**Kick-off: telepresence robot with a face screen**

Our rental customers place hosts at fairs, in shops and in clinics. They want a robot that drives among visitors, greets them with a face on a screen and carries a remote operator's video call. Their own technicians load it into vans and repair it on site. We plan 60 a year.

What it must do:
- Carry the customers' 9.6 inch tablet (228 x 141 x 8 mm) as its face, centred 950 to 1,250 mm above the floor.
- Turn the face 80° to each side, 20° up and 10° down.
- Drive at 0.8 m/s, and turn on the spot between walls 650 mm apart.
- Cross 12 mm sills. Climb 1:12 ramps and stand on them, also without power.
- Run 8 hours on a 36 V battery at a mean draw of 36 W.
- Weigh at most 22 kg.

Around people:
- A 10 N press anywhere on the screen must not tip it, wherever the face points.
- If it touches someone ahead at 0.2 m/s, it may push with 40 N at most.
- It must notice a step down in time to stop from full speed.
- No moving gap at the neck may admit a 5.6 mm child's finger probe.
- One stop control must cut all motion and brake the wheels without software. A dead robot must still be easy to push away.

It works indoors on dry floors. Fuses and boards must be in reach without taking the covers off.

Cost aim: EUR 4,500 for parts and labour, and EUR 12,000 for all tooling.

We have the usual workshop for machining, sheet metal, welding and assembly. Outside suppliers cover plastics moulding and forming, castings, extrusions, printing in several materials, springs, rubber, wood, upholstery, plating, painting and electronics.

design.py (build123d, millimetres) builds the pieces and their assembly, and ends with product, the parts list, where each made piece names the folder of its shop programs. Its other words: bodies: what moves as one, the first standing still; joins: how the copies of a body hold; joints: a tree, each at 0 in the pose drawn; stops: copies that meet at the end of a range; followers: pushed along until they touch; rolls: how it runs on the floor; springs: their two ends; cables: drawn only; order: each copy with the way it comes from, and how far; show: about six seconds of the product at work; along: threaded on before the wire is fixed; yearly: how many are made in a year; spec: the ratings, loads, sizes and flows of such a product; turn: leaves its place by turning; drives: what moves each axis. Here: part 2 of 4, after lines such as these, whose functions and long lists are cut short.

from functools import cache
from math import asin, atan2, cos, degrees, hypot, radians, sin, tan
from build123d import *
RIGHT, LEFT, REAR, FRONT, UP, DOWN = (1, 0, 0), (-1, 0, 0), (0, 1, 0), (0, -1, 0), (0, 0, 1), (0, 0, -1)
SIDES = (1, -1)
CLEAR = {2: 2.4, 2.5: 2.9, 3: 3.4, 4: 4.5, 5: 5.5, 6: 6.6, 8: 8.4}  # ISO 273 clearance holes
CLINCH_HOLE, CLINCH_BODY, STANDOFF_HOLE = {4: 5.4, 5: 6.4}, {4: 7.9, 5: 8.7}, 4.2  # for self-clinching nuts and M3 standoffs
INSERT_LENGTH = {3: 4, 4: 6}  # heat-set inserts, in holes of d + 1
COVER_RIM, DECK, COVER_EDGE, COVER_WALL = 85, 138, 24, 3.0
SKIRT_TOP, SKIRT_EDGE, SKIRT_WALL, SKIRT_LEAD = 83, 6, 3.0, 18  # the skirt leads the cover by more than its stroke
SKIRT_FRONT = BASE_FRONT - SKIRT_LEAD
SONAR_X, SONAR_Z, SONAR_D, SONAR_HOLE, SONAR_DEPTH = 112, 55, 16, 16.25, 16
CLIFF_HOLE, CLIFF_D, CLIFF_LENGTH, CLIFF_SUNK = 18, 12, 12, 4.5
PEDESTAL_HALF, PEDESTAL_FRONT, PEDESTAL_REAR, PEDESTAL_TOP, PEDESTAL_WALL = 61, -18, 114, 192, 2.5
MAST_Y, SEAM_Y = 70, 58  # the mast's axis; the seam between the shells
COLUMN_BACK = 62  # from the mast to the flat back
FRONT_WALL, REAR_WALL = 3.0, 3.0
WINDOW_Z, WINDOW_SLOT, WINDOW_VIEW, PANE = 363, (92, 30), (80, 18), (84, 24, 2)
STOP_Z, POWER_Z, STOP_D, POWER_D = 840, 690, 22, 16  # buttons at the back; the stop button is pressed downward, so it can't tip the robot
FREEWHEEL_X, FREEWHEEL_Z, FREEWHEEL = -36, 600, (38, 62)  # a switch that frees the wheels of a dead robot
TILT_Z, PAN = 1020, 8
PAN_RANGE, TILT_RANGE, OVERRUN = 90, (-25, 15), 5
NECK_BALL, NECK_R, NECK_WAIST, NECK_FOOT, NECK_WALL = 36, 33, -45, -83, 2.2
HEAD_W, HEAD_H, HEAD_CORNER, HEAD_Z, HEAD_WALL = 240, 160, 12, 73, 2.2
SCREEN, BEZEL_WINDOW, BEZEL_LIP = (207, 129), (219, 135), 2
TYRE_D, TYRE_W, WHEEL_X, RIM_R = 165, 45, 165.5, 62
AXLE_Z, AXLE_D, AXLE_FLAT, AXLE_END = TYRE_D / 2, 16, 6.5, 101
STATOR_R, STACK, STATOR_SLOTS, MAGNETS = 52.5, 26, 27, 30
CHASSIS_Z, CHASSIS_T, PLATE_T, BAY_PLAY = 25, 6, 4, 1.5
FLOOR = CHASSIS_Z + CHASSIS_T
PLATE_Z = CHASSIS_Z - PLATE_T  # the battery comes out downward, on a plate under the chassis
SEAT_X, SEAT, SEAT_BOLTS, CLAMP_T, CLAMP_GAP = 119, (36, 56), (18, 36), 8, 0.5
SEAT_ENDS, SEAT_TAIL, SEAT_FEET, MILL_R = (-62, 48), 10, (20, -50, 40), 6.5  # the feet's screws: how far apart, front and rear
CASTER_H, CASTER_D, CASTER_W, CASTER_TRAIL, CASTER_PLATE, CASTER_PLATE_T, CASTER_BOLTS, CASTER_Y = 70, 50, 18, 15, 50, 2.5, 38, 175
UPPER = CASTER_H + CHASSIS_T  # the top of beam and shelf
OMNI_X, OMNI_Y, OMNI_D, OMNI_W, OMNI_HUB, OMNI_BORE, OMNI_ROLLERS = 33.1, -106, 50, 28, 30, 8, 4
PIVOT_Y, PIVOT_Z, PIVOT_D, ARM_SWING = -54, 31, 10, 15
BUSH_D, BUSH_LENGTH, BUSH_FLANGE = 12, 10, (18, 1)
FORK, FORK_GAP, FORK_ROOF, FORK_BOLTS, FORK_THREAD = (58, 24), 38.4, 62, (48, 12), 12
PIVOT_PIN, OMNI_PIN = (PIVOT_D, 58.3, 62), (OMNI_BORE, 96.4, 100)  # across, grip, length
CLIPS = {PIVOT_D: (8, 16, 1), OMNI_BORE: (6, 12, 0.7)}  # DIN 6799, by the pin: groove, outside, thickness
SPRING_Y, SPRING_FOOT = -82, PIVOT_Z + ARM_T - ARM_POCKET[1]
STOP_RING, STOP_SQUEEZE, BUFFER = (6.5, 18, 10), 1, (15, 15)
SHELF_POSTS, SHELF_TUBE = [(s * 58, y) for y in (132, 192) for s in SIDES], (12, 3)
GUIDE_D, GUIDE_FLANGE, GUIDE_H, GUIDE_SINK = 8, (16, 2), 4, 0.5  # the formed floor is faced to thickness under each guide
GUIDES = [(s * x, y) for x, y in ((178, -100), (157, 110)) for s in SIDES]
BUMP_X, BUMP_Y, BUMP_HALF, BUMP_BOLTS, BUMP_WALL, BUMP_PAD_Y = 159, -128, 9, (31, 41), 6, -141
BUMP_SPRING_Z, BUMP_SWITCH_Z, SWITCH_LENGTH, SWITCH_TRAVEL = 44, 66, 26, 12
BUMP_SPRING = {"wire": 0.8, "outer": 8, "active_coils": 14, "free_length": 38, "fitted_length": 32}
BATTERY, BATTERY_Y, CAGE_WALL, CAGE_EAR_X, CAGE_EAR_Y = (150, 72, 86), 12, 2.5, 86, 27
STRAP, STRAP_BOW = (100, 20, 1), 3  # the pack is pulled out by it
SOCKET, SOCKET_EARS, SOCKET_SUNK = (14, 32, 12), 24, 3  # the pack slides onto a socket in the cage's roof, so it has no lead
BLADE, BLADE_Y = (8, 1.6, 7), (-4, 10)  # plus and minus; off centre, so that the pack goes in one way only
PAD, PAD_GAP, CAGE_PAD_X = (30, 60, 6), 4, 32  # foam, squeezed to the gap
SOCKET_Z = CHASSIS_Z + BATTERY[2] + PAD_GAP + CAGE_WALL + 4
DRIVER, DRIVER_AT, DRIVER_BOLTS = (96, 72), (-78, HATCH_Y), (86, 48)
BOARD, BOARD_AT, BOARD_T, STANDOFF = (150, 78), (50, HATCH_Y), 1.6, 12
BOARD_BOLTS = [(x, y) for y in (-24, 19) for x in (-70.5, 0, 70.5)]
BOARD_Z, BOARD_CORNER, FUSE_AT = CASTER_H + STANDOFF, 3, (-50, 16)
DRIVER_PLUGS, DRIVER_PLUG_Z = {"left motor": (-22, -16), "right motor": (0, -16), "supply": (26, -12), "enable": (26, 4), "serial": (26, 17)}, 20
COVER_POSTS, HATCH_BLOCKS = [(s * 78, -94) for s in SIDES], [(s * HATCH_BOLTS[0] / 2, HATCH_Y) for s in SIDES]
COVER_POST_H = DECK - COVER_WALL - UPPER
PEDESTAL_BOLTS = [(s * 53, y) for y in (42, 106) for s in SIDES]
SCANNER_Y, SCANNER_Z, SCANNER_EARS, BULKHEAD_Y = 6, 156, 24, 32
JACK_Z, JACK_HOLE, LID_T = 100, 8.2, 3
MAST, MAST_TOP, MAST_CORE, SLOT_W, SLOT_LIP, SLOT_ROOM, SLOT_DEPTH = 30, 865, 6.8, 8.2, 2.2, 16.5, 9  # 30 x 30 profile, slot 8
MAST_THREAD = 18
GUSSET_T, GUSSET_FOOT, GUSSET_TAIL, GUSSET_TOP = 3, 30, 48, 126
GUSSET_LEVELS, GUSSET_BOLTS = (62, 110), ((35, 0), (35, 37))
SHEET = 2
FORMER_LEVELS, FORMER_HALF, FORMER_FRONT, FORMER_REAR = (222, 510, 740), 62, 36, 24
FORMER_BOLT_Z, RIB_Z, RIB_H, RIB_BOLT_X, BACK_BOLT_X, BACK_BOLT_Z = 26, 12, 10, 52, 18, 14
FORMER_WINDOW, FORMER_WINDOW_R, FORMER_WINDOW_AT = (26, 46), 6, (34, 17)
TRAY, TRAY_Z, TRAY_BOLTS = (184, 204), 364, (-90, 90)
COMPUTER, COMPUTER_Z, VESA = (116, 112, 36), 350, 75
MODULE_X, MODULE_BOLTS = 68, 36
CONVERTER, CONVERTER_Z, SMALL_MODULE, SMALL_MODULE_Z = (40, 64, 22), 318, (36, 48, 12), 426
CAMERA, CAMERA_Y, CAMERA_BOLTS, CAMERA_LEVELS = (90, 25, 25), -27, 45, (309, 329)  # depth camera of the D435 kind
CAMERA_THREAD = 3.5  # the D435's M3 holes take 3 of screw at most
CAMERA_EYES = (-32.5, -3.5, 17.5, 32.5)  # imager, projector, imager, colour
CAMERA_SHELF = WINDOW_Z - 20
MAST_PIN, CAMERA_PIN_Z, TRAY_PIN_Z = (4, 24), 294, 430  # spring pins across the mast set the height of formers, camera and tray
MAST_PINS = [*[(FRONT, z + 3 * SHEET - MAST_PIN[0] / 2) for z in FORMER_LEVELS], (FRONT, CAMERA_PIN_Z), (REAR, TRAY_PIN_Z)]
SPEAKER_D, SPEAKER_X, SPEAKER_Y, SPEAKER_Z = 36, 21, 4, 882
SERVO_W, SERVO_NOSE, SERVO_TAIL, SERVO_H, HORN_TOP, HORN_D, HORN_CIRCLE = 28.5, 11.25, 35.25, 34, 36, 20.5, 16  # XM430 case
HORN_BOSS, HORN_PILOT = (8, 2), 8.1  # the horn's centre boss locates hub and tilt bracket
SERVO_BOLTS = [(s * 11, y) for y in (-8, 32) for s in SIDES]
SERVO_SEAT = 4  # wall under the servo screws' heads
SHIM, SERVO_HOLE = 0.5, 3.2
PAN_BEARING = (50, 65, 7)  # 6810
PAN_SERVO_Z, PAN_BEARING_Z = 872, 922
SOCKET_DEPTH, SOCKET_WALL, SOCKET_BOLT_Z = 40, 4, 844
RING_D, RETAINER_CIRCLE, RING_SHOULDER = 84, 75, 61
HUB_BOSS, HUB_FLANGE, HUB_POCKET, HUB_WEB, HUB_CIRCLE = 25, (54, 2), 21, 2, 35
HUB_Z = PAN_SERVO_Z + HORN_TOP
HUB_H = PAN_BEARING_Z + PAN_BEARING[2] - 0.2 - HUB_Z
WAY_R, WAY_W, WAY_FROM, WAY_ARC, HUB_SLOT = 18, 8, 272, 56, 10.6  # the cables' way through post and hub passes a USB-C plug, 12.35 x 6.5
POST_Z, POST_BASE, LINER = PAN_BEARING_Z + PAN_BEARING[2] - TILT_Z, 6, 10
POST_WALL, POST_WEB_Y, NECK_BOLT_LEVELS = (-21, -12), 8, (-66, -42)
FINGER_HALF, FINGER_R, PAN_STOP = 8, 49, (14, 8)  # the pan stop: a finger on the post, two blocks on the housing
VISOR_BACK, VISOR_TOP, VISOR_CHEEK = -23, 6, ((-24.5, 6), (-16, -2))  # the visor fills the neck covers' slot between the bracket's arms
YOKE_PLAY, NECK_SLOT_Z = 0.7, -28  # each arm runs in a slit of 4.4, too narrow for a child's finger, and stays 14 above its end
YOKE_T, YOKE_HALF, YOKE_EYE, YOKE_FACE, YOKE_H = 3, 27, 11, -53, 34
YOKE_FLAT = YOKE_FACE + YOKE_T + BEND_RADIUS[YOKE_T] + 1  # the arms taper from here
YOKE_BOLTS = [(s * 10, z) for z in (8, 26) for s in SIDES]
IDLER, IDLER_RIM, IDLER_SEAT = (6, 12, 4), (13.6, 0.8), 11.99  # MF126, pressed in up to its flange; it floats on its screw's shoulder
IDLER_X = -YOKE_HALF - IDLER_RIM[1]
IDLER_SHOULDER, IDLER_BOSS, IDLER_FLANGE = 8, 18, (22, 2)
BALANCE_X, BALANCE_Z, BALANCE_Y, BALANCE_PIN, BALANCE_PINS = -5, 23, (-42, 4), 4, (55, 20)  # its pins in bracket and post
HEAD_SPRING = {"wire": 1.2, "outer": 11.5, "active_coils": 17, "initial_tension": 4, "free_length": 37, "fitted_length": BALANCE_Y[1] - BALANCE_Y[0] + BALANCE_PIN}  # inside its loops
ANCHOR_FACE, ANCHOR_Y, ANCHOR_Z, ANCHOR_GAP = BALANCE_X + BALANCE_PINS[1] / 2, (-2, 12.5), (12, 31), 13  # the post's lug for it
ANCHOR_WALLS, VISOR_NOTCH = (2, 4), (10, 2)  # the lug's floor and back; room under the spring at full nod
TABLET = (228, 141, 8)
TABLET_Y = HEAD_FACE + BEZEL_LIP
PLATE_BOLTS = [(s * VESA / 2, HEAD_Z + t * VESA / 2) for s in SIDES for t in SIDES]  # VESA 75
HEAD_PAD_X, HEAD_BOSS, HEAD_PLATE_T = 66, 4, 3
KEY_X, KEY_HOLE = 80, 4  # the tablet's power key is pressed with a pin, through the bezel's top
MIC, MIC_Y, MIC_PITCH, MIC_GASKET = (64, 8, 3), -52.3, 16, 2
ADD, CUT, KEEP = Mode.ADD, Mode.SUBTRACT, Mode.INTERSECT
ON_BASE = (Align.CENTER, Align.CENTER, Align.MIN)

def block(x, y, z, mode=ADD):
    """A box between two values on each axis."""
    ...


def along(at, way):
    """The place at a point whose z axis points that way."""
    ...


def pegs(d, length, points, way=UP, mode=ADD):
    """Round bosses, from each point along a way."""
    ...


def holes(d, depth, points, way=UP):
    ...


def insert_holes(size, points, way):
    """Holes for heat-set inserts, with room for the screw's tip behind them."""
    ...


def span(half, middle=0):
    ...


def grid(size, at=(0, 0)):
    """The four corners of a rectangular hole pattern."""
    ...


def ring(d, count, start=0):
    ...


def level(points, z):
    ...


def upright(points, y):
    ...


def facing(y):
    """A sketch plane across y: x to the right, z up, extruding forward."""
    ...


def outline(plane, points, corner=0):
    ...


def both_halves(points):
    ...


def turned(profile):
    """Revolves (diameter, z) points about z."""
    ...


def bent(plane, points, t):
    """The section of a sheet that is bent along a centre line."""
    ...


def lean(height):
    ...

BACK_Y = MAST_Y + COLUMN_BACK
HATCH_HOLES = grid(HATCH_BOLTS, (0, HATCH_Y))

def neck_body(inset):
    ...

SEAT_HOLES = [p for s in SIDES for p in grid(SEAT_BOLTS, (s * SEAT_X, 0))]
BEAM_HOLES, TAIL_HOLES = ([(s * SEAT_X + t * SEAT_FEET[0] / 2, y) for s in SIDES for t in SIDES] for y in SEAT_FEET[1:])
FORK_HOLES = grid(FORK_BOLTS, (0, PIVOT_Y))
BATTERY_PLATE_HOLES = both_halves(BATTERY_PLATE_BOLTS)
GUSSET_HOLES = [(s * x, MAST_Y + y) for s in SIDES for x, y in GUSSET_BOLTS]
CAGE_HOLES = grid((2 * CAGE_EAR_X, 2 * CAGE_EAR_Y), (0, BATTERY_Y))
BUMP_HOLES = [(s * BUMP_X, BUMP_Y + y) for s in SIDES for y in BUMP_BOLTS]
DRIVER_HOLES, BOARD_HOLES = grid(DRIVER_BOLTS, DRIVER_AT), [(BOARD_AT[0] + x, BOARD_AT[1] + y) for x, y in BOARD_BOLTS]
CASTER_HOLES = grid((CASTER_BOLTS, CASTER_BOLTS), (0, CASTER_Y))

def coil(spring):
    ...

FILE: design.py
@cache
def make_bumper_spring():
    return coil(BUMP_SPRING)


GUIDE_LENGTH = GUIDE_FLANGE[1] + GUIDE_H
GUIDE_PROFILE = ((GUIDE_FLANGE[0], 0), (GUIDE_FLANGE[0], GUIDE_FLANGE[1]), (GUIDE_D, GUIDE_FLANGE[1]), (GUIDE_D, GUIDE_LENGTH - 0.3), (GUIDE_D - 0.6, GUIDE_LENGTH))


@cache
def make_skirt_guide():
    with BuildPart() as p:
        turned([(CLEAR[4], 0), *GUIDE_PROFILE, (CLEAR[4], GUIDE_LENGTH)])
    return p.part


@cache
def make_bumper_bracket():
    """Holds a spring and, above it, a switch; its origin is the foot of its front face."""
    spring, switch = BUMP_SPRING_Z - FLOOR, BUMP_SWITCH_Z - FLOOR
    pocket = BUMP_PAD_Y + BUMP_SPRING["fitted_length"] - BUMP_Y
    with BuildPart() as p:
        block(span(BUMP_HALF), (0, BUMP_BOLTS[1] + 6), (0, BUMP_WALL))
        block(span(BUMP_HALF), (0, BUMP_WALL), (0, switch))
        pegs(2 * BUMP_HALF, BUMP_WALL, [(0, 0, switch)], REAR)
        block(span(7), (0, pocket + 3), (0, spring + 7))
        holes(BUMP_SPRING["outer"] + 1, pocket, [(0, 0, spring)], REAR)
        holes(10.4, BUMP_WALL, [(0, 0, switch)], REAR)
        holes(CLEAR[4], BUMP_WALL, [(0, y, 0) for y in BUMP_BOLTS])
    return p.part


@cache
def make_bumper_pad():
    """A wedge bonded to the skirt's sloping front; it seats the spring, presses the switch and carries the ledge."""
    low, high = BUMP_SPRING_Z - 7, SKIRT_TOP - LID_T
    wall = [(SKIRT_FRONT + lean(SKIRT_TOP - z) + SKIRT_WALL + 0.2 - BUMP_PAD_Y, z - BUMP_SPRING_Z) for z in (high, low)]
    with BuildPart() as p:
        extrude(outline(Plane.YZ, [(0, low - BUMP_SPRING_Z), (0, high - BUMP_SPRING_Z), *wall]), 5, both=True)
        pegs(BUMP_SPRING["outer"] - 2 * BUMP_SPRING["wire"] - 0.6, 3, [(0, 0, 0)], REAR)
    return p.part


@cache
def make_battery_cage():
    (w, d, h), t = BATTERY, CAGE_WALL
    top = h - CHASSIS_T + PAD_GAP
    with BuildPart() as p:
        with BuildSketch():
            RectangleRounded(w + 1 + 2 * t, d + 1 + 2 * t, 4)
        extrude(amount=top + t)
        for s in SIDES:  # ears, each braced by the long wall
            wall, end = s * (d / 2 + 0.5), CAGE_EAR_X + 6
            block(span(end), (s * (CAGE_EAR_Y - 7), wall), (0, 4))
            extrude(outline(facing(wall), both_halves([(end, 0), (end, 4), (w / 2 - 2, 20)])), t, dir=(0, s, 0))
        block(span(w / 2 + 0.5), span(d / 2 + 0.5), (0, top), CUT)
        with BuildSketch(Plane.XZ):
            with Locations((0, top / 2)), GridLocations(w / 3, 0, 3, 1):
                RectangleRounded(w / 3 - 10, top - 18, 6)
        extrude(amount=d, both=True, mode=CUT)
        with BuildSketch(Plane.YZ):
            with Locations((0, top / 2)):
                RectangleRounded(d - 22, top - 18, 6)
        extrude(amount=w, both=True, mode=CUT)
        with BuildSketch(Plane.XY.offset(top)):
            RectangleRounded(SOCKET[0] + 1, SOCKET[1] + 1, 1)
        extrude(amount=t, mode=CUT)
        ears = [(0, s * SOCKET_EARS) for s in SIDES]
        pegs(9, SOCKET_Z - FLOOR - top, level(ears, top))
        insert_holes(3, level(ears, SOCKET_Z - FLOOR), DOWN)
        insert_holes(3, level(ears, top), UP)  # on through the roof
        with Locations(*[(s * CAGE_PAD_X, 0, top + t) for s in SIDES]), GridLocations(PAD[0] - 6, 0, 2, 1):  # ribs over the pads
            Box(3, d + 1 + 2 * t, 5, align=ON_BASE)
        holes(CLEAR[4], 4, level(grid((2 * CAGE_EAR_X, 2 * CAGE_EAR_Y)), 0))
    return p.part


@cache
def make_foam_pad():
    with BuildPart() as p:
        with BuildSketch():
            RectangleRounded(*PAD[:2], 3)
        extrude(amount=PAD[2])
    return p.part


@cache
def make_cover_post():
    height = COVER_POST_H
    with BuildPart() as p:
        turned([(0, 0), (13, 0), (13, height - 8), (22, height - 3), (22, height), (0, height)])
        insert_holes(4, [(0, 0, 0)], UP)
    return p.part


@cache
def make_safety_board():
    with BuildPart() as p:
        with BuildSketch():
            RectangleRounded(*BOARD, BOARD_CORNER)
            with Locations(*BOARD_BOLTS):
                Circle(1.6, mode=CUT)
            with Locations(FUSE_AT):  # for the fuse holder's peg
                Circle(1.2, mode=CUT)
        extrude(amount=BOARD_T)
    return p.part


# ---------------------------------------------------------------- mast
SLOT = ((SLOT_W / 2, 0), (SLOT_W / 2, SLOT_LIP), (SLOT_ROOM / 2, SLOT_LIP), (SLOT_ROOM / 2, SLOT_DEPTH - 4.2), (SLOT_W / 2, SLOT_DEPTH))  # half width, depth


def mast_section():
    with BuildSketch() as s:
        RectangleRounded(MAST, MAST, 2)
        with PolarLocations(0, 4):
            Polygon(*both_halves([(x, depth - MAST / 2) for x, depth in SLOT]), align=None, mode=CUT)
        Circle(MAST_CORE / 2, mode=CUT)
        with GridLocations(MAST - 7, MAST - 7, 2, 2):
            Circle(1.7, mode=CUT)
    return s.sketch


@cache
def make_mast():
    with BuildPart() as p:
        extrude(mast_section(), MAST_TOP - FLOOR)
        holes(8, MAST_THREAD, [(0, 0, 0)])
        holes(MAST_PIN[0], MAST, [(0, -MAST / 2, z - FLOOR) for _, z in MAST_PINS], REAR)
    return p.part


@cache
def make_right_gusset():
    """Its origin is the foot of the mast's axis."""
    face, top, t = MAST / 2, GUSSET_TOP - FLOOR, GUSSET_T
    with BuildPart() as p:
        extrude(bent(facing(GUSSET_TAIL), [(face + t / 2, top), (face + t / 2, t / 2), (face + GUSSET_FOOT, t / 2)], t), GUSSET_TAIL + face, dir=FRONT)
        extrude(outline(Plane.YZ, [(face, top), (GUSSET_TAIL, 20), (GUSSET_TAIL, top)]), 2 * MAST, dir=RIGHT, mode=CUT)
        fillet(p.edges().filter_by(Axis.X).group_by(Axis.Z)[-1] + p.edges().filter_by(Axis.Z).group_by(Axis.X)[-1], 5)
        holes(CLEAR[6], t, [(face, 0, z - FLOOR) for z in GUSSET_LEVELS], RIGHT)
        holes(CLINCH_HOLE[5], t, level(GUSSET_BOLTS, 0))
    return p.part


@cache
def make_left_gusset():
    with BuildPart() as p:
        add(mirror(make_right_gusset(), Plane.YZ, mode=Mode.PRIVATE))
    return p.part


@cache
def make_former():
    """A channel round the mast: the front flange rests on a pin and carries a rib, the rear one the rear shell."""
    front, rear = -MAST / 2 - SHEET / 2, COLUMN_BACK - REAR_WALL - SHEET / 2
    with BuildPart() as p:
        extrude(bent(Plane.YZ, [(front, FORMER_FRONT), (front, SHEET / 2), (rear, SHEET / 2), (rear, FORMER_REAR)], SHEET), FORMER_HALF, both=True)
        plan = both_halves([(FORMER_HALF, -MAST), (FORMER_HALF, rear - 20), (FORMER_HALF - 10, rear - 10), (BACK_BOLT_X + 12, rear - 10), (BACK_BOLT_X + 12, rear + 5)])
        extrude(outline(Plane.XY, plan), FORMER_FRONT, dir=UP, mode=KEEP)
        fillet(p.edges().filter_by(Axis.Y).filter_by_position(Axis.Z, FORMER_REAR, FORMER_FRONT), 4)
        block(span(MAST / 2 + 0.25), (-MAST / 2, MAST / 2 + 0.5), (0, 3 * SHEET), CUT)
        block(span(MAST / 2 + 0.25), (-MAST, 0), (0, 3 * SHEET), CUT)
        with BuildSketch():
            with Locations(*[(s * FORMER_WINDOW_AT[0], FORMER_WINDOW_AT[1]) for s in SIDES]):
                RectangleRounded(*FORMER_WINDOW, FORMER_WINDOW_R)
        extrude(amount=SHEET, mode=CUT)
        holes(CLEAR[6], SHEET, [(0, -MAST / 2, FORMER_BOLT_Z)], FRONT)
        holes(CLEAR[4] + 0.5, SHEET, [(s * RIB_BOLT_X, -MAST / 2, RIB_Z) for s in SIDES], FRONT)
        holes(CLINCH_HOLE[4], SHEET, [(s * BACK_BOLT_X, rear - SHEET / 2, BACK_BOLT_Z) for s in SIDES], REAR)
    return p.part


TRAY_Y = MAST_Y + MAST / 2
COMPUTER_HOLES = grid((VESA, VESA), (0, COMPUTER_Z))
MODULE_HOLES = [(s * MODULE_X, z + t * MODULE_BOLTS / 2) for z in (CONVERTER_Z, SMALL_MODULE_Z) for s in SIDES for t in SIDES]


@cache
def make_computer_tray():
    with BuildPart() as p:
        with BuildSketch():
            RectangleRounded(*TRAY, 8)
            for d, points in ((CLEAR[6], [(0, TRAY_Z + z) for z in TRAY_BOLTS]), (CLEAR[4], COMPUTER_HOLES), (CLEAR[3], MODULE_HOLES), (MAST_PIN[0] + 0.4, [(0, TRAY_PIN_Z)])):
                with Locations(*[(x, z - TRAY_Z) for x, z in points]):
                    Circle(d / 2, mode=CUT)
            with Locations((0, COMPUTER_Z - TRAY_Z)):
                RectangleRounded(90, 50, 10, mode=CUT)
        extrude(amount=SHEET)
    return p.part


@cache
def make_camera_bracket():
    """A Z from the mast's front face to the camera's back; its origin lies on the mast's face."""
    front, low, high = CAMERA_Y + CAMERA[1] - MAST_Y + MAST / 2, CAMERA_PIN_Z - 8 - CAMERA_SHELF, WINDOW_Z + 9 - CAMERA_SHELF
    with BuildPart() as p:
        extrude(bent(Plane.YZ, [(-SHEET / 2, low), (-SHEET / 2, 0), (front + SHEET / 2, 0), (front + SHEET / 2, high)], SHEET), CAMERA_BOLTS / 2 + 6, both=True)
        fillet(p.edges().filter_by(Axis.Y).group_by(Axis.Z)[0] + p.edges().filter_by(Axis.Y).group_by(Axis.Z)[-1], 5)
        holes(CLEAR[6], SHEET, [(0, 0, z - CAMERA_SHELF) for z in CAMERA_LEVELS], FRONT)
        holes(MAST_PIN[0] + 0.4, SHEET, [(0, 0, CAMERA_PIN_Z - CAMERA_SHELF)], FRONT)
        holes(CLEAR[3], SHEET, [(s * CAMERA_BOLTS / 2, front, WINDOW_Z - CAMERA_SHELF) for s in SIDES], REAR)
    return p.part


# ---------------------------------------------------------------- neck mechanism
RING_TOP = PAN_BEARING_Z + PAN_BEARING[2] - 0.1
RETAINER_HOLES, HUB_HOLES, HORN_HOLES = ring(RETAINER_CIRCLE, 4, 45), ring(HUB_CIRCLE, 3), ring(HORN_CIRCLE, 4, 45)
SOCKET_FACES = (RIGHT, LEFT, REAR)


def cable_way(z, width=WAY_W):
    with BuildSketch(Plane.XY.offset(z)) as s:
        SlotArc(CenterArc((0, 0), WAY_R, WAY_FROM, WAY_ARC, mode=Mode.PRIVATE), width)
    return s.sketch


@cache
def make_neck_housing():
    """A socket on the mast, a floor for the pan servo and a seat for the pan bearing; heights from the floor."""
    socket, foot, floor, under = MAST / 2 + SOCKET_WALL, MAST_TOP - SOCKET_DEPTH, PAN_SERVO_Z - SHIM, PAN_BEARING_Z - 4
    with BuildPart() as p:
        turned([(0, MAST_TOP), (RING_SHOULDER + 6, MAST_TOP), (RING_SHOULDER + 6, under - 9), (RING_D, under), (RING_D, RING_TOP), (PAN_BEARING[1] + 1, RING_TOP), (PAN_BEARING[1], RING_TOP - 0.5),
                (PAN_BEARING[1], PAN_BEARING_Z), (RING_SHOULDER, PAN_BEARING_Z), (RING_SHOULDER, floor), (0, floor)])
        block(span(16), (0, SERVO_TAIL + 3), (MAST_TOP, floor))
        block(span(17), (0, 60), (floor, under - 6), CUT)  # the servo slides in here
        block(span(20), (-60, -socket), (MAST_TOP, under - 4), CUT)  # the cables come in here
        with BuildSketch(Plane.XY.offset(foot)):
            RectangleRounded(2 * socket, 2 * socket, 4)
            Rectangle(MAST + 0.2, MAST + 0.2, mode=CUT)
        extrude(amount=SOCKET_DEPTH)
        chamfer([e for e in p.edges().group_by(Axis.Z)[0] if max(abs(e.center().X), abs(e.center().Y)) < MAST / 2 + 1], 1)
        for way in SOCKET_FACES:
            holes(CLEAR[6], socket, [(0, 0, SOCKET_BOLT_Z)], way)
        holes(SERVO_HOLE, PAN_SERVO_Z - MAST_TOP, level(SERVO_BOLTS, MAST_TOP))
        holes(5.8, PAN_SERVO_Z - MAST_TOP - SERVO_SEAT, level(SERVO_BOLTS, MAST_TOP))
        for s in SIDES:  # the post's finger meets these
            (long, thick), near = PAN_STOP, RING_D / 2 + 1
            with Locations(Rot(0, 0, -s * (PAN_RANGE + OVERRUN)) * Pos(s * (FINGER_HALF + long / 2), near + thick / 2, under)):
                Box(long, thick, RING_TOP + 7.5 - under, align=ON_BASE)
                with Locations((0, -thick, 0)):
                    Box(long, thick + 2, RING_TOP - 0.5 - under, align=ON_BASE)
        insert_holes(3, level(RETAINER_HOLES, RING_TOP), DOWN)
    return p.part


@cache
def make_servo_shim():
    with BuildPart() as p:
        with BuildSketch(Plane((0, (SERVO_TAIL - SERVO_NOSE) / 2, 0))):
            RectangleRounded(SERVO_W + 2, SERVO_NOSE + SERVO_TAIL + 2, 3)
        extrude(amount=SHIM)
        holes(SERVO_HOLE, SHIM, level(SERVO_BOLTS, 0))
    return p.part


@cache
def make_bearing_retainer():
    with BuildPart() as p:
        with BuildSketch():
            Circle(RING_D / 2)
            Circle(RING_SHOULDER / 2, mode=CUT)
            with Locations(*RETAINER_HOLES):
                Circle(CLEAR[3] / 2, mode=CUT)
        extrude(amount=SHEET)
    return p.part


HUB_SEAT_Z = PAN_BEARING_Z - HUB_Z
HUB_UNDER = HUB_SEAT_Z - HUB_FLANGE[1]


@cache
def make_pan_hub():
    """Its seat takes the 6810 bearing, its foot the servo's horn."""
    bore, under = PAN_BEARING[0], HUB_UNDER
    with BuildPart() as p:
        turned([(HORN_PILOT, 0), (HUB_BOSS, 0), (HUB_BOSS, under), (HUB_FLANGE[0], under), (HUB_FLANGE[0], HUB_SEAT_Z), (bore, HUB_SEAT_Z), (bore, HUB_H - 0.5), (bore - 1, HUB_H),
                (HUB_POCKET, HUB_H), (HUB_POCKET, HUB_WEB), (HORN_PILOT, HUB_WEB)])
        holes(CLEAR[2], HUB_WEB, level(HORN_HOLES, 0))
        holes(3, HUB_H, level(HUB_HOLES, under))
        extrude(cable_way(under, HUB_SLOT), HUB_H, mode=CUT)
    return p.part


IDLER_BOSS_H = POST_WALL[1] - POST_WALL[0]
IDLER_PROFILE = ((IDLER_FLANGE[0], 0), IDLER_FLANGE, (IDLER_BOSS, IDLER_FLANGE[1]), (IDLER_BOSS, IDLER_BOSS_H - 0.4), (IDLER_BOSS - 0.8, IDLER_BOSS_H))
TILT_SERVO_HOLES = [(-x, -y) for x, y in SERVO_BOLTS]  # y, z


def tilt_stop():
    """A ridge round the back of the bracket's left arm; its ends meet the arm's edges just past the range."""
    with BuildPart() as p:
        with BuildSketch(Plane.YZ.offset(POST_WALL[0])):
            Circle(2 * YOKE_EYE)
            Circle(YOKE_EYE + 1, mode=CUT)
            for z, turn, side in ((0, TILT_RANGE[1] + OVERRUN, -1), (YOKE_H, TILT_RANGE[0] - OVERRUN, 1)):
                rise = degrees(atan2(z, -YOKE_FLAT) - side * asin(YOKE_EYE / hypot(YOKE_FLAT, z))) - turn
                with Locations(Rot(0, 0, -rise)):
                    Rectangle(3 * YOKE_EYE, 2 * YOKE_EYE, align=(Align.MAX, Align.CENTER), mode=CUT)
            with Locations(Rot(0, 0, -25)):
                Rectangle(3 * YOKE_EYE, 2 * YOKE_EYE, align=(Align.MAX, Align.CENTER), mode=CUT)
        extrude(amount=-YOKE_HALF - POST_WALL[0])
        add(neck_body(NECK_WALL + 0.6), mode=KEEP)
    return p.part


def visor():
    half, foot = YOKE_HALF - YOKE_T - YOKE_PLAY, NECK_SLOT_Z + 0.5
    with BuildPart() as p:
        extrude(outline(Plane.YZ, [(-50, foot), (-50, VISOR_TOP), *VISOR_CHEEK, (VISOR_CHEEK[1][0], foot)]), half, both=True)
        block(span(half - 3), (VISOR_BACK, 0), (foot, VISOR_TOP), CUT)  # the head's leads rise here
        block(span(VISOR_NOTCH[0] / 2, BALANCE_X), (-50, VISOR_BACK), (VISOR_TOP - VISOR_NOTCH[1], VISOR_TOP), CUT)
        block(POST_WALL, (VISOR_BACK - 2, 0), (foot, VISOR_TOP))
        add(neck_body(0), mode=KEEP)
    return p.part


def spring_anchor():
    """A forked lug over the tilt servo; a pin across it takes the balance spring's loop."""
    with BuildPart() as p:
        block((POST_WALL[0], ANCHOR_FACE), ANCHOR_Y, ANCHOR_Z)
        block(span(ANCHOR_GAP / 2, BALANCE_X), (ANCHOR_Y[0], ANCHOR_Y[1] - ANCHOR_WALLS[1]), (ANCHOR_Z[0] + ANCHOR_WALLS[0], ANCHOR_Z[1]), CUT)
        add(neck_body(NECK_WALL + 0.6), mode=KEEP)
    return p.part


@cache
def make_head_spring():
    return coil(HEAD_SPRING)


@cache
def make_idler_boss():
    """Bonded into the post, behind the tilt servo; it takes the idler's shoulder screw."""
    with BuildPart() as p:
        turned([(5, 0), *IDLER_PROFILE, (5, IDLER_BOSS_H)])
    return p.part


@cache
def make_neck_post():
    """Clamps the pan bearing on its hub, and carries the tilt servo, the idler, the balance spring, the neck covers, the tilt stop and the pan stop's finger."""
    outer, inner = POST_WALL
    top = POST_Z + POST_BASE
    with BuildPart() as p:
        pegs(HUB_FLANGE[0], POST_BASE, [(0, 0, POST_Z)])
        block(POST_WALL, span(16), (top, 0))
        pegs(45, inner - outer, [(outer, 0, 0)], RIGHT)
        block(span(-outer), span(4, POST_WEB_Y), (top, NECK_BOLT_LEVELS[1] + 5))
        extrude(outline(Plane.XY.offset(POST_Z + 4.2), both_halves([(2 * FINGER_HALF, 20), (FINGER_HALF, RING_D / 2), (FINGER_HALF, FINGER_R)])), POST_BASE - 2.7, dir=UP)
        add(tilt_stop())
        add(visor())
        add(spring_anchor())
        holes(BALANCE_PIN, BALANCE_PINS[1] + 0.5, [(ANCHOR_FACE, BALANCE_Y[1], BALANCE_Z)], LEFT)
        extrude(cable_way(POST_Z, HUB_SLOT - 0.6), -LINER)  # lines the hub's slot, and clocks the post
        extrude(cable_way(POST_Z - LINER), LINER + POST_BASE, mode=CUT)
        holes(CLEAR[3], POST_BASE, level(HUB_HOLES, POST_Z))
        holes(CLEAR[2.5], inner - outer, [(outer, y, z) for y, z in TILT_SERVO_HOLES], RIGHT)
        holes(5.2, YOKE_HALF, [(inner - SERVO_SEAT, y, z) for y, z in TILT_SERVO_HOLES], LEFT)
        holes(IDLER_BOSS + 0.3, inner - outer, [(inner, 0, 0)], LEFT)
        holes(IDLER_FLANGE[0] + 0.4, IDLER_FLANGE[1], [(inner, 0, 0)], LEFT)
        for s in SIDES:
            insert_holes(3, [(s * outer, POST_WEB_Y, z) for z in NECK_BOLT_LEVELS], (s, 0, 0))
    return p.part


@cache
def make_tilt_bracket():
    """A U: the right arm sits on the horn's boss and is screwed to it, the left one holds the idler bearing; the balance spring's pin crosses both."""
    side, web, flat = YOKE_HALF - YOKE_T / 2, YOKE_FACE + YOKE_T / 2, YOKE_FLAT
    with BuildPart() as p:
        extrude(bent(Plane.XY.offset(-YOKE_H), [(-side, YOKE_EYE + 1), (-side, web), (side, web), (side, YOKE_EYE + 1)], YOKE_T), 3 * YOKE_H, dir=UP)
        with BuildSketch(Plane.YZ):
            with BuildLine():
                eye = CenterArc((0, 0), YOKE_EYE, -90 - degrees(asin(YOKE_EYE / -flat)), 180 + degrees(asin(YOKE_EYE / -flat) + asin(YOKE_EYE / hypot(flat, YOKE_H)) - atan2(YOKE_H, -flat)))
                Polyline(eye @ 1, (flat, YOKE_H), (YOKE_FACE - 1, YOKE_H), (YOKE_FACE - 1, 0), (flat, 0), eye @ 0)
            make_face()
        extrude(amount=YOKE_HALF + 1, both=True, mode=KEEP)
        holes(CLINCH_HOLE[4], YOKE_T, upright(YOKE_BOLTS, YOKE_FACE), REAR)
        holes(CLEAR[2], YOKE_T, [(YOKE_HALF, y, z) for y, z in HORN_HOLES], LEFT)
        holes(HORN_PILOT, YOKE_T, [(YOKE_HALF, 0, 0)], LEFT)
        holes(IDLER_SEAT, YOKE_T, [(-YOKE_HALF, 0, 0)], RIGHT)
        holes(BALANCE_PIN, 2 * YOKE_HALF, [(YOKE_HALF, BALANCE_Y[0], BALANCE_Z)], LEFT)
    return p.part


@cache
def make_head_plate():
    with BuildPart() as p:
        wide, wing = VESA / 2 + 8.5, HEAD_PAD_X + PAD[0] / 2 + 2
        extrude(outline(Plane.XY, both_halves([(22, -1), (wide, HEAD_Z - 46), (wing, HEAD_Z - 34), (wing, HEAD_Z + 34), (wide, HEAD_Z + 46)]), 6), HEAD_PLATE_T, dir=UP)
        holes(CLEAR[4], HEAD_PLATE_T, level(PLATE_BOLTS + YOKE_BOLTS, 0))
        holes(56, HEAD_PLATE_T, [(0, HEAD_Z, 0)])
    return p.part


@cache
def make_microphone_gasket():
    with BuildPart() as p:
        with BuildSketch():
            RectangleRounded(*MIC[:2], 1)
            with GridLocations(MIC_PITCH, 0, 4, 1):
                Circle(1.5, mode=CUT)
        extrude(amount=MIC_GASKET)
    return p.part

# ---------------------------------------------------------------- bought units
# The hub motor's z runs outward from the middle of its tyre.
@cache
def make_motor_stator():
    end = AXLE_END - WHEEL_X
    with BuildPart() as p:
        with BuildSketch(Plane.XY.offset(-STACK / 2)):
            Circle(STATOR_R)
            with PolarLocations(0, STATOR_SLOTS):
                Polygon((35, -1.6), (50, -3.2), (50, -1), (54, -1), (54, 1), (50, 1), (50, 3.2), (35, 1.6), align=None, mode=CUT)
            with PolarLocations(21, 6):
                Circle(7, mode=CUT)
        extrude(amount=STACK)
        turned([(8, end), (AXLE_D, end), (AXLE_D, -27), (17, -27), (17, -17), (22, -17), (22, 13), (12, 13), (12, 20.5), (0, 20.5), (0, -15), (8, -15)])
        block(span(AXLE_D), (AXLE_FLAT, AXLE_D), (end, -28), CUT)
    return p.part


@cache
def make_motor_winding():
    with BuildPart() as p:
        with PolarLocations(42.5, STATOR_SLOTS):
            Box(12, 2.8, STACK + 1)
        for s in SIDES:
            turned([(70, s * 13.2), (99, s * 13.2), (99, s * 16), (95, s * 18), (74, s * 18), (70, s * 16)])
    return p.part


@cache
def make_motor_magnets():
    with BuildPart() as p:
        turned([(106, -STACK / 2), (112, -STACK / 2), (112, STACK / 2), (106, STACK / 2)])
        with PolarLocations(53, MAGNETS):
            Box(4.8, 0.8, STACK, mode=CUT)
    return p.part


@cache
def make_motor_rim():
    with BuildPart() as p:
        turned([(112, -20), (2 * RIM_R, -20), (2 * RIM_R, 22), (116, 24), (0, 24), (0, 22), (24, 22), (24, 21), (28, 21), (28, 13.5), (38, 13.5), (42, 20), (112, 20)])
        with BuildSketch(Plane.XY.offset(24)):
            with PolarLocations(38, 6):
                Trapezoid(30, 30, 72, rotation=90)
        extrude(amount=-1.5, mode=CUT)
    return p.part


@cache
def make_motor_cover():
    with BuildPart() as p:
        turned([(35, -27), (46, -27), (56, -23), (2 * RIM_R, -23), (2 * RIM_R, -20), (48, -20), (44, -17), (35, -17)])
        pegs(6, 2, level(ring(2 * RIM_R - 7, 6), -23), DOWN)
    return p.part


@cache
def make_tyre():
    with BuildPart() as p:
        with BuildSketch(Plane.XZ) as s:
            with Locations((RIM_R, 0)):
                Rectangle(TYRE_D / 2 - RIM_R, TYRE_W, align=(Align.MIN, Align.CENTER))
            fillet(s.vertices().group_by(Axis.X)[-1], 11)
            with Locations((TYRE_D / 2, -6), (TYRE_D / 2, 6)):
                Rectangle(4, 2, mode=CUT)
        revolve(axis=Axis.Z)
    return p.part


@cache
def make_ring(bore, outside, width):
    """A bearing, one of its rings, a washer or a standoff."""
    with BuildPart() as p:
        turned([(bore, 0), (outside, 0), (outside, width), (bore, width)])
    return p.part


@cache
def make_idler_ring():
    with BuildPart() as p:
        (rim, lip), outside, wide = IDLER_RIM, *IDLER[1:]
        turned([(8, 0), (rim, 0), (rim, lip), (outside, lip), (outside, wide - 0.3), (outside - 0.6, wide), (8, wide)])
    return p.part


@cache
def make_caster_plate():
    with BuildPart() as p:
        with BuildSketch():
            RectangleRounded(CASTER_PLATE, CASTER_PLATE, 5)
            with Locations(*grid((CASTER_BOLTS, CASTER_BOLTS))):
                Circle(CLEAR[5] / 2, mode=CUT)
        extrude(amount=-CASTER_PLATE_T)
        turned([(0, -1), (34, -1), (34, -6), (8, -6), (8, -11.1), (14, -11.1), (14, -13), (0, -13)])
    return p.part


CASTER_AXLE = CASTER_D / 2 - CASTER_H


@cache
def make_caster_fork():
    with BuildPart() as p:
        leg = [(-12, -9), (12, -9), (CASTER_TRAIL + 8, CASTER_AXLE), (CASTER_TRAIL + 4, CASTER_AXLE - 8), (CASTER_TRAIL - 7, CASTER_AXLE - 8), (-12, -20)]
        extrude(outline(Plane.YZ, leg, 3), CASTER_W / 2 + 2.5, both=True)
        block(span(CASTER_W / 2 + 0.5), span(50), (-CASTER_H, -11), CUT)
        pegs(36, 5, [(0, 0, -6)], DOWN)
        holes(8.1, 12, [(0, 0, 0)], DOWN)
        pegs(6, CASTER_W + 8, [(-CASTER_W / 2 - 4, CASTER_TRAIL, CASTER_AXLE)], RIGHT)
    return p.part


@cache
def make_caster_wheel():
    with BuildPart() as p:
        Cylinder(CASTER_D / 2, CASTER_W)
        fillet(p.edges().filter_by(GeomType.CIRCLE), 4)
        Hole(3.05)
    return p.part


@cache
def make_omni_wheel():
    """Two staggered rows of barrel rollers let it roll sideways; rollers and ball bearings are one with the hub"""
    r, barrel, half = OMNI_D / 2, OMNI_W / 4 - 0.5, 10
    with BuildPart() as roller:
        with BuildSketch():
            Circle(r)
            with Locations((r - barrel, 0)):
                Rectangle(r, 2 * half, align=(Align.MIN, Align.CENTER), mode=KEEP)
        revolve(axis=Axis((r - barrel, 0, 0), REAR))
    with BuildPart() as p:
        Cylinder(r - 4, OMNI_W)
        Cylinder(OMNI_BORE, OMNI_HUB)
        for s in SIDES:
            with Locations((0, 0, s * OMNI_W / 4)), PolarLocations(0, OMNI_ROLLERS, (1 - s) * 90 / OMNI_ROLLERS):
                with Locations((r - barrel, 0)):
                    Box(2 * barrel + 1, 2 * half - 1, OMNI_W / 2, mode=CUT)
                add(roller.part)
        Hole(OMNI_BORE / 2)
    return p.part


@cache
def make_buffer():
    """A rubber cylinder on an M4 stud."""
    with BuildPart() as p:
        turned([(0, 10), (4, 10), (4, 0), (BUFFER[0], 0), (BUFFER[0], -BUFFER[1]), (0, -BUFFER[1])])
    return p.part


@cache
def make_clevis_pin(d, grip, length):
    (groove, _, clip), shank = CLIPS[d], d - 0.06
    with BuildPart() as p:
        turned([(0, -2), (d + 4, -2), (d + 4, 0), (shank, 0), (shank, grip), (groove, grip), (groove, grip + clip + 0.05), (shank, grip + clip + 0.05),
                (shank, length - 0.5), (shank - 1, length), (0, length)])
    return p.part


@cache
def make_pivot_bush():
    with BuildPart() as p:
        (rim, lip), inside = BUSH_FLANGE, BUSH_FLANGE[1] - BUSH_LENGTH
        turned([(PIVOT_D, lip), (rim, lip), (rim, 0), (BUSH_D + 0.04, 0), (BUSH_D + 0.04, inside + 0.5), (BUSH_D - 0.6, inside), (PIVOT_D, inside)])
    return p.part


@cache
def make_battery():
    with BuildPart() as p:
        Box(*BATTERY, align=ON_BASE)
        fillet(p.edges(), 6)
        for y in BLADE_Y:
            block(span(BLADE[0] / 2 + 1), span(BLADE[1] / 2, y), (BATTERY[2] - BLADE[2] - 1, BATTERY[2]), CUT)
        chamfer([e for e in p.edges().group_by(Axis.Z)[-1] if abs(e.center().X) < SOCKET[0] and abs(e.center().Y) < SOCKET[1] / 2], 1)
    return p.part


@cache
def make_battery_strap():
    """Webbing, fast under the pack's sleeve at both ends."""
    (long, wide, t), bow = STRAP, STRAP_BOW
    with BuildPart() as p:
        half = [(long / 2 - 22, t - bow), (long / 2 - 12, 0), (long / 2, 0), (long / 2, -t), (long / 2 - 12, -t), (long / 2 - 22, -bow)]
        extrude(outline(Plane.XZ, both_halves(half)), wide / 2, both=True)
    return p.part


@cache
def make_battery_socket():
    """Its ears lie on z = 0."""
    with BuildPart() as p:
        block(span(SOCKET[0] / 2), span(SOCKET[1] / 2), (-SOCKET_SUNK, SOCKET[2] - SOCKET_SUNK))
        with BuildSketch():
            SlotCenterToCenter(2 * SOCKET_EARS, 9, rotation=90)
        extrude(amount=2)
        holes(CLEAR[3], 2, [(0, s * SOCKET_EARS, 0) for s in SIDES])
    return p.part


@cache
def make_battery_blade():
    """It reaches from the socket down into the pack."""
    with BuildPart() as p:
        block(span(BLADE[0] / 2), span(BLADE[1] / 2), (CHASSIS_Z + BATTERY[2] - BLADE[2] - SOCKET_Z, -SOCKET_SUNK))
        chamfer(p.edges().group_by(Axis.Z)[0], 0.6)
    return p.part


@cache
def make_motor_driver():
    """A board on an aluminium plate, which takes its transistors' heat into the shelf."""
    w, d = DRIVER
    with BuildPart() as p:
        Box(w, d, 4, align=ON_BASE)
        block(span(w / 2 - 12), span(d / 2 - 12), (4, 9))
        with Locations((0, 0, 4)), GridLocations(12, d - 16, 6, 2):
            Box(10, 12, 4.5, align=ON_BASE)
        pegs(13, 22, [(x, 12, 9) for x in (-26, -10, 6)])
        for x, y in DRIVER_PLUGS.values():
            block(span(8, x), span(5, y), (9, DRIVER_PLUG_Z))
        holes(CLEAR[3], 4, level(grid(DRIVER_BOLTS), 0))
    return p.part


@cache
def make_sonar():
    with BuildPart() as p:
        turned([(0, -SONAR_DEPTH), (SONAR_D, -SONAR_DEPTH), (SONAR_D, 0.4), (SONAR_D + 4, 0.4), (SONAR_D + 3, 1.4), (SONAR_D - 2, 1.4), (SONAR_D - 2, 0.8), (0, 0.8)])
    return p.part


@cache
def make_cliff_sensor():
    with BuildPart() as p:
        pegs(CLIFF_D, CLIFF_LENGTH, [(0, 0, 0)], DOWN)
        holes(3, 0.5, [(s * 2, 0, 0) for s in SIDES], DOWN)
    return p.part


@cache
def make_bumper_switch():
    with BuildPart() as p:
        turned([(4.1, 1.5), (13, 1.5), (13, 0), (10, 0), (10, -SWITCH_LENGTH), (0, -SWITCH_LENGTH), (0, -9 - SWITCH_TRAVEL), (4.1, -9 - SWITCH_TRAVEL)])
    return p.part


@cache
def make_switch_plunger():
    with BuildPart() as p:
        pegs(4, BUMP_Y - BUMP_PAD_Y + 7.9, [(0, 0, -8)])
        fillet(p.edges().sort_by(Axis.Z)[-1], 1)
    return p.part


@cache
def make_laser_scanner():
    with BuildPart() as p:
        with BuildSketch():
            RectangleRounded(38, 38, 8)
        extrude(amount=21)
        with BuildSketch():
            SlotOverall(2 * SCANNER_EARS + 8, 8)
            with Locations((SCANNER_EARS, 0), (-SCANNER_EARS, 0)):
                Circle(CLEAR[3] / 2, mode=CUT)
        extrude(amount=2)
        pegs(35, 13, [(0, 0, 21)])
        fillet(p.edges().sort_by(Axis.Z)[-1], 2)
    return p.part


@cache
def make_depth_camera():
    """Its back lies on z = 0."""
    w, deep, h = CAMERA
    with BuildPart() as p:
        with BuildSketch():
            SlotOverall(w, h)
        extrude(amount=deep)
        holes(9, 1, [(x, 0, deep) for x in CAMERA_EYES], DOWN)
        holes(3, CAMERA_THREAD, [(s * CAMERA_BOLTS / 2, 0, 0) for s in SIDES])
    return p.part


@cache
def make_computer():
    with BuildPart() as p:
        with BuildSketch():
            RectangleRounded(*COMPUTER[:2], 8)
        extrude(amount=COMPUTER[2])
        with Locations((0, 0, COMPUTER[2])), GridLocations(7, 0, 14, 1):
            Box(4, COMPUTER[1] + 2, 14, mode=CUT)
        holes(4, 8, level(grid((VESA, VESA)), 0))
    return p.part


@cache
def make_module(w, length, h):
    """A cased converter, amplifier or bus adapter, with two M3 holes in its back."""
    with BuildPart() as p:
        with BuildSketch():
            RectangleRounded(w, length, 2)
        extrude(amount=h)
        with Locations((0, 0, h)), GridLocations(6, 0, 5, 1):
            Box(3, length - 10, h / 4, mode=CUT)
        holes(3, 6, [(0, s * MODULE_BOLTS / 2, 0) for s in SIDES])
    return p.part


SPEAKER_DEPTH = 16


@cache
def make_speaker():
    with BuildPart() as p:
        turned([(0, 4), (12, 4), (SPEAKER_D - 5, 0), (SPEAKER_D, 0), (SPEAKER_D, 3), (24, 9), (24, SPEAKER_DEPTH), (0, SPEAKER_DEPTH)])
    return p.part


BUTTON_DEPTH = 34


@cache
def make_stop_button():
    with BuildPart() as p:
        turned([(0, -BUTTON_DEPTH), (STOP_D - 2, -BUTTON_DEPTH), (STOP_D - 2, -14), (STOP_D, -14), (STOP_D, 0), (28, 0), (28, 5), (18, 5), (18, 10), (32, 10), (32, 16), (24, 20), (0, 21)])
    return p.part


@cache
def make_power_button():
    with BuildPart() as p:
        turned([(0, -BUTTON_DEPTH), (POWER_D - 2, -BUTTON_DEPTH), (POWER_D - 2, -14), (POWER_D, -14), (POWER_D, 0), (19, 0), (18, 1.8), (13, 1.8), (13, 1.2), (0, 1.2)])
    return p.part


@cache
def make_freewheel_switch():
    """Its body lies behind the panel, under z = 0; the knob is one with it"""
    d, long = FREEWHEEL
    with BuildPart() as p:
        turned([(0, -long), (d, -long), (d, 0), (STOP_D, 0), (STOP_D, 10), (20, 10), (20, 14), (0, 14)])
        with BuildSketch(Plane.XY.offset(14)):
            SlotOverall(19, 6, rotation=90)
        extrude(amount=12)
    return p.part


@cache
def make_charge_socket():
    with BuildPart() as p:
        turned([(0, -13), (6.5, -13), (6.5, -8), (8, -8), (8, 0), (10, 0), (10, 2), (5.7, 2), (5.7, -7), (2, -7), (2, 0), (0, 0)])
    return p.part


@cache
def make_servo_case():
    with BuildPart() as p:
        with BuildSketch(Plane((0, (SERVO_TAIL - SERVO_NOSE) / 2, 0))):
            RectangleRounded(SERVO_W, SERVO_NOSE + SERVO_TAIL, 2)
        extrude(amount=SERVO_H)
        holes(HORN_D + 0.4, 2, [(0, 0, SERVO_H)], DOWN)
        holes(6.1, 10, [(0, 0, SERVO_H)], DOWN)
        holes(2.5, 5.5, level(SERVO_BOLTS, 0))
    return p.part


@cache
def make_servo_horn():
    with BuildPart() as p:
        pegs(HORN_D, 3, [(0, 0, HORN_TOP)], DOWN)
        pegs(6, HORN_TOP - SERVO_H + 10, [(0, 0, HORN_TOP)], DOWN)
        pegs(*HORN_BOSS, [(0, 0, HORN_TOP)])
        chamfer(p.edges().sort_by(Axis.Z)[-1], 0.4)
        holes(2, 3, level(HORN_HOLES, HORN_TOP), DOWN)
    return p.part


@cache
def make_tablet():
    """Its front lies on z = 0, and its back toward -z. Its lead ends on its back, where a flat ribbon plug runs to the socket in its edge"""
    with BuildPart() as p:
        with BuildSketch():
            RectangleRounded(*TABLET[:2], 7)
        extrude(amount=-TABLET[2])
        block(span(SCREEN[0] / 2 + 1), span(SCREEN[1] / 2 + 1), (-2, 0), CUT)
        holes(3, 0.5, [(-SCREEN[0] / 2 - 3.5, 0, 0)], DOWN)  # its camera
        block(span(6, KEY_X), (0, TABLET[1] / 2 + 0.6), span(1.2, -TABLET[2] / 2))  # its power key
    return p.part


@cache
def make_screen():
    with BuildPart() as p:
        block(span(SCREEN[0] / 2), span(SCREEN[1] / 2), (-2, 0))
    return p.part


@cache
def make_microphone_board():
    with BuildPart() as p:
        block(span(MIC[0] / 2), span(MIC[1] / 2), (-1.6, 0))
        with Locations((0, 0, -MIC[2])), GridLocations(MIC_PITCH, 0, 4, 1):
            Box(4, 4, 2, align=ON_BASE)
    return p.part


# ---------------------------------------------------------------- fasteners
CAP_HEADS = {2: (3.8, 1.5), 2.5: (4.5, 2), 3: (5.5, 2.5), 5: (8.5, 4), 8: (13, 6)}  # ISO 4762: across, key
BUTTON_HEADS = {3: (5.7, 2), 4: (7.6, 2.5), 5: (9.5, 3), 6: (10.5, 4), 8: (14, 5)}  # ISO 7380


def hex_socket(key, z, depth):
    with BuildSketch(Plane.XY.offset(z)) as s:
        RegularPolygon(key / 2, 6, major_radius=False)
    extrude(s.sketch, -depth, mode=CUT)


@cache
def make_screw(standard):
    kind, size = standard.split(" M")
    d, length = map(float, size.split("x"))
    across, key = (CAP_HEADS if kind == "ISO4762" else BUTTON_HEADS)[d]
    head = [(across, d), (0, d)] if kind == "ISO4762" else [(across, 0.08 * d), (0.9 * across, 0.22 * d), (0.75 * d, 0.55 * d), (0, 0.55 * d)]
    with BuildPart() as p:
        turned([(0, -length), (d, -length), (d, 0), (across, 0), *head])
        hex_socket(key, head[-1][1], 0.6 * head[-1][1])
    return p.part


@cache
def make_shoulder_screw():
    """A 6 x 8 shoulder and an M5 thread; its origin is the shoulder's end."""
    with BuildPart() as p:
        turned([(0, -7), (5, -7), (5, 0), (IDLER[0], 0), (IDLER[0], IDLER_SHOULDER), (10, IDLER_SHOULDER), (10, IDLER_SHOULDER + 3.5), (0, IDLER_SHOULDER + 3.5)])
        hex_socket(3, IDLER_SHOULDER + 3.5, 2.5)
    return p.part


@cache
def make_grommet():
    """Rubber edging round a former's window."""
    with BuildPart() as p:
        for grow, z, height, mode in ((2, -1.5, 1.5, ADD), (0, 0, SHEET, ADD), (2, SHEET, 1.5, ADD), (-1.5, -1.5, SHEET + 3, CUT)):
            with BuildSketch(Plane.XY.offset(z)):
                RectangleRounded(*[v + 2 * grow for v in FORMER_WINDOW], FORMER_WINDOW_R + grow)
            extrude(amount=height, mode=mode)
    return p.part


@cache
def make_nut(d, key, height):
    with BuildPart() as p:
        with BuildSketch():
            RegularPolygon(key / 2, 6, major_radius=False)
        extrude(amount=height)
        Hole(d / 2)
    return p.part


@cache
def make_insert(d):
    with BuildPart() as p:
        turned([(d, 0), (d + 1, 0), (d + 1, -INSERT_LENGTH[d]), (d, -INSERT_LENGTH[d])])
    return p.part


@cache
def make_clinch_nut(d):
    with BuildPart() as p:
        turned([(d, -0.9), (CLINCH_HOLE[d], -0.9), (CLINCH_HOLE[d], 0), (CLINCH_BODY[d], 0), (CLINCH_BODY[d], 2), (d, 2)])
    return p.part


@cache
def make_e_clip(groove, outside, t):
    with BuildPart() as p:
        turned([(groove, 0), (outside, 0), (outside, t), (groove, t)])
        block((0, outside), span(0.41 * groove), (0, t), CUT)
    return p.part


SLOT_NUT_T = 5


@cache
def make_slot_nut():
    """For slot 8; z = 0 is the mast's face, and y runs along the slot. Its sprung ball bears on the slot's floor, and keeps it where it is put."""
    with BuildPart() as p:
        section = both_halves([(3.9, -1), (3.9, -SLOT_LIP), (7.8, -SLOT_LIP), (7.8, -4.6), (5.2, -SLOT_LIP - SLOT_NUT_T)])
        extrude(outline(Plane.XZ, section), 8, both=True)
        Hole(3)
        with Locations((0, 5.5, 2 - SLOT_DEPTH)):
            Sphere(2)
    return p.part


@cache
def make_spring_pin(d, length):
    """It is driven in toward -z."""
    with BuildPart() as p:
        turned([(d - 1.6, 0), (d - 0.6, 0), (d + 0.04, -0.6), (d + 0.04, 0.6 - length), (d - 0.6, -length), (d - 1.6, -length)])
    return p.part


# ---------------------------------------------------------------- places
def standing(x, y, z, way=FRONT):
    """The place of an upright piece: its y is up, and its z points that way."""
    return Location(Plane((x, y, z), x_dir=Vector(UP).cross(Vector(way)), z_dir=way))


def on_mast(way, z, out=0):
    return standing(way[0] * (MAST / 2 + out), MAST_Y + way[1] * (MAST / 2 + out), z, way)


def aimed(points, way, frame=Location()):
    return [frame * along(p, way) for p in points]


NECK = Pos(0, MAST_Y, TILT_Z) * Rot(0, 0, PAN)
WHEELS = [standing(s * WHEEL_X, 0, AXLE_Z, (s, 0, 0)) for s in SIDES]
PIVOT_PIN_AT, OMNI_PIN_AT = standing(FORK[0] / 2, PIVOT_Y, PIVOT_Z, LEFT), standing(OMNI_PIN[1] / 2, OMNI_Y, OMNI_D / 2, LEFT)
OMNI_WHEELS = [standing(s * OMNI_X, OMNI_Y, OMNI_D / 2, (s, 0, 0)) for s in SIDES]
CASTER_AT = Pos(0, CASTER_Y, CASTER_H)
SWITCHES = [along((s * BUMP_X, BUMP_Y, BUMP_SWITCH_Z), FRONT) for s in SIDES]
PAN_SERVO, TILT_SERVO = Pos(0, MAST_Y, PAN_SERVO_Z), NECK * Location(Plane((POST_WALL[1], 0, 0), x_dir=FRONT, z_dir=RIGHT))
HUB = NECK * Pos(0, 0, HUB_Z - TILT_Z)
IDLER_AT = NECK * along((IDLER_X, 0, 0), RIGHT)
BALANCE_ENDS = [(BALANCE_X, y - s * BALANCE_PIN / 2, BALANCE_Z) for y, s in zip(BALANCE_Y, SIDES)]
TABLET_AT = NECK * standing(0, TABLET_Y, HEAD_Z)
SOCKET_BOLTS = [(0, BATTERY_Y + s * SOCKET_EARS) for s in SIDES]
RIB_BOLTS = [(s * RIB_BOLT_X, z + RIB_Z) for z in FORMER_LEVELS for s in SIDES]
RIB_Y, FORMER_Y = MAST_Y - MAST / 2 - SHEET, BACK_Y - REAR_WALL - SHEET
SCANNER_BOLTS = [(s * SCANNER_EARS, SCANNER_Y) for s in SIDES]
NECK_BOLTS = [NECK * along((-s * POST_WALL[0], POST_WEB_Y, z), (s, 0, 0)) for s in SIDES for z in NECK_BOLT_LEVELS]
MAST_BOLTS = {"gusset": [(way, z) for way in (RIGHT, LEFT) for z in GUSSET_LEVELS], "former": [(FRONT, z + FORMER_BOLT_Z) for z in FORMER_LEVELS],
              "camera": [(FRONT, z) for z in CAMERA_LEVELS], "tray": [(REAR, TRAY_Z + z) for z in TRAY_BOLTS], "neck": [(way, SOCKET_BOLT_Z) for way in SOCKET_FACES]}

WASHER = (6.4, 18, 1.6)
STOP_RING_Z = PIVOT_Z + STOP_SQUEEZE - STOP_RING[2]

# Small standard parts: the catalogue's name, and the place of each copy, whose z is the way it comes from.
HARDWARE = {
    "Standoff": ("STANDOFF M3x12", aimed(level(BOARD_HOLES, CASTER_H), UP)),
    "Battery plate screw, thread lock": ("ISO7380 M4x10", aimed(level(BATTERY_PLATE_HOLES, PLATE_Z), DOWN)),
    "Clamp screw, thread lock": ("ISO4762 M8x20", aimed(level(SEAT_HOLES, AXLE_Z + AXLE_FLAT + CLAMP_T), UP)),  # tightened to 5 N m, 3 kN each
    "Beam screw, thread lock": ("ISO4762 M5x50", aimed(level(BEAM_HOLES, UPPER), UP)),
    "Seat screw, thread lock": ("ISO4762 M5x16", aimed(level(TAIL_HOLES, FLOOR + SEAT_TAIL), UP)),
    "Fork screw, thread lock": ("ISO4762 M5x16", aimed(level(FORK_HOLES, UPPER), UP)),
    "Arm stop washer": ("ISO7093 M6", aimed([(0, SPRING_Y, STOP_RING_Z)], DOWN)),
    "Arm stop screw": ("ISO7380 M6x60", aimed([(0, SPRING_Y, STOP_RING_Z - WASHER[2])], DOWN)),
    "Arm stop lock nut": ("ISO4035 M6", aimed([(0, SPRING_Y, UPPER)], UP)),
    "Shelf screw, thread lock": ("ISO7380 M5x50", aimed(level(SHELF_POSTS, CHASSIS_Z), DOWN)),
    "Caster screw, thread lock": ("ISO7380 M5x8", aimed(level(CASTER_HOLES, CASTER_H - CASTER_PLATE_T), DOWN)),
    "Bumper bracket screw": ("ISO7380 M4x12", aimed(level(BUMP_HOLES, FLOOR + BUMP_WALL), UP)),
    "Switch nut": ("ISO4035 M10x0.75", aimed([(s * BUMP_X, BUMP_Y + BUMP_WALL, BUMP_SWITCH_Z) for s in SIDES], REAR)),  # the switch's own panel nut
    "Guide screw, thread lock": ("ISO7380 M4x12", aimed(level(GUIDES, CHASSIS_Z - GUIDE_LENGTH), DOWN)),
    "Driver screw": ("ISO7380 M3x10", aimed(level(DRIVER_HOLES, UPPER + 4), UP)),
    "Board screw": ("ISO7380 M3x6", aimed(level(BOARD_HOLES, BOARD_Z + BOARD_T), UP)),
    "Mast screw, thread lock": ("ISO7380 M8x20", aimed([(0, MAST_Y, CHASSIS_Z)], DOWN)),
    "Gusset foot screw, thread lock": ("ISO7380 M5x12", aimed(level(GUSSET_HOLES, CHASSIS_Z), DOWN)),
    "Gusset foot nut": ("CLINCH M5", aimed(level(GUSSET_HOLES, FLOOR + GUSSET_T), UP)),
    "Gusset screw": ("ISO7380 M6x10", [on_mast(*b, GUSSET_T) for b in MAST_BOLTS["gusset"]]),
    "Cage screw, thread lock": ("ISO7380 M4x10", aimed(level(CAGE_HOLES, FLOOR + 4), UP)),
    "Battery socket insert": ("INSERT M3x4", aimed(level(SOCKET_BOLTS, SOCKET_Z), UP)),
    "Battery socket screw": ("ISO7380 M3x6", aimed(level(SOCKET_BOLTS, SOCKET_Z + 2), UP)),
    "Cover post insert": ("INSERT M4x6", aimed(level(COVER_POSTS + HATCH_BLOCKS, UPPER), DOWN)),
    "Cover screw": ("ISO7380 M4x12", aimed(level(COVER_POSTS + HATCH_BLOCKS, CASTER_H), DOWN)),
    "Hatch insert": ("INSERT M4x6", aimed(level(sorted(HATCH_HOLES, reverse=True), DECK - COVER_WALL), UP)),
    "Hatch screw": ("ISO7380 M4x12", aimed(level(HATCH_HOLES, DECK + LID_T), UP)),
    "Pedestal insert": ("INSERT M4x6", aimed(level(PEDESTAL_BOLTS, DECK), DOWN) + aimed(level(PEDESTAL_BOLTS, PEDESTAL_TOP), UP)),
    "Pedestal screw": ("ISO7380 M4x10", aimed(level(PEDESTAL_BOLTS, DECK - COVER_WALL), DOWN)),
    "Scanner insert": ("INSERT M3x4", aimed(level(SCANNER_BOLTS, SCANNER_Z), UP)),
    "Scanner screw": ("ISO7380 M3x6", aimed(level(SCANNER_BOLTS, SCANNER_Z + 2), UP)),
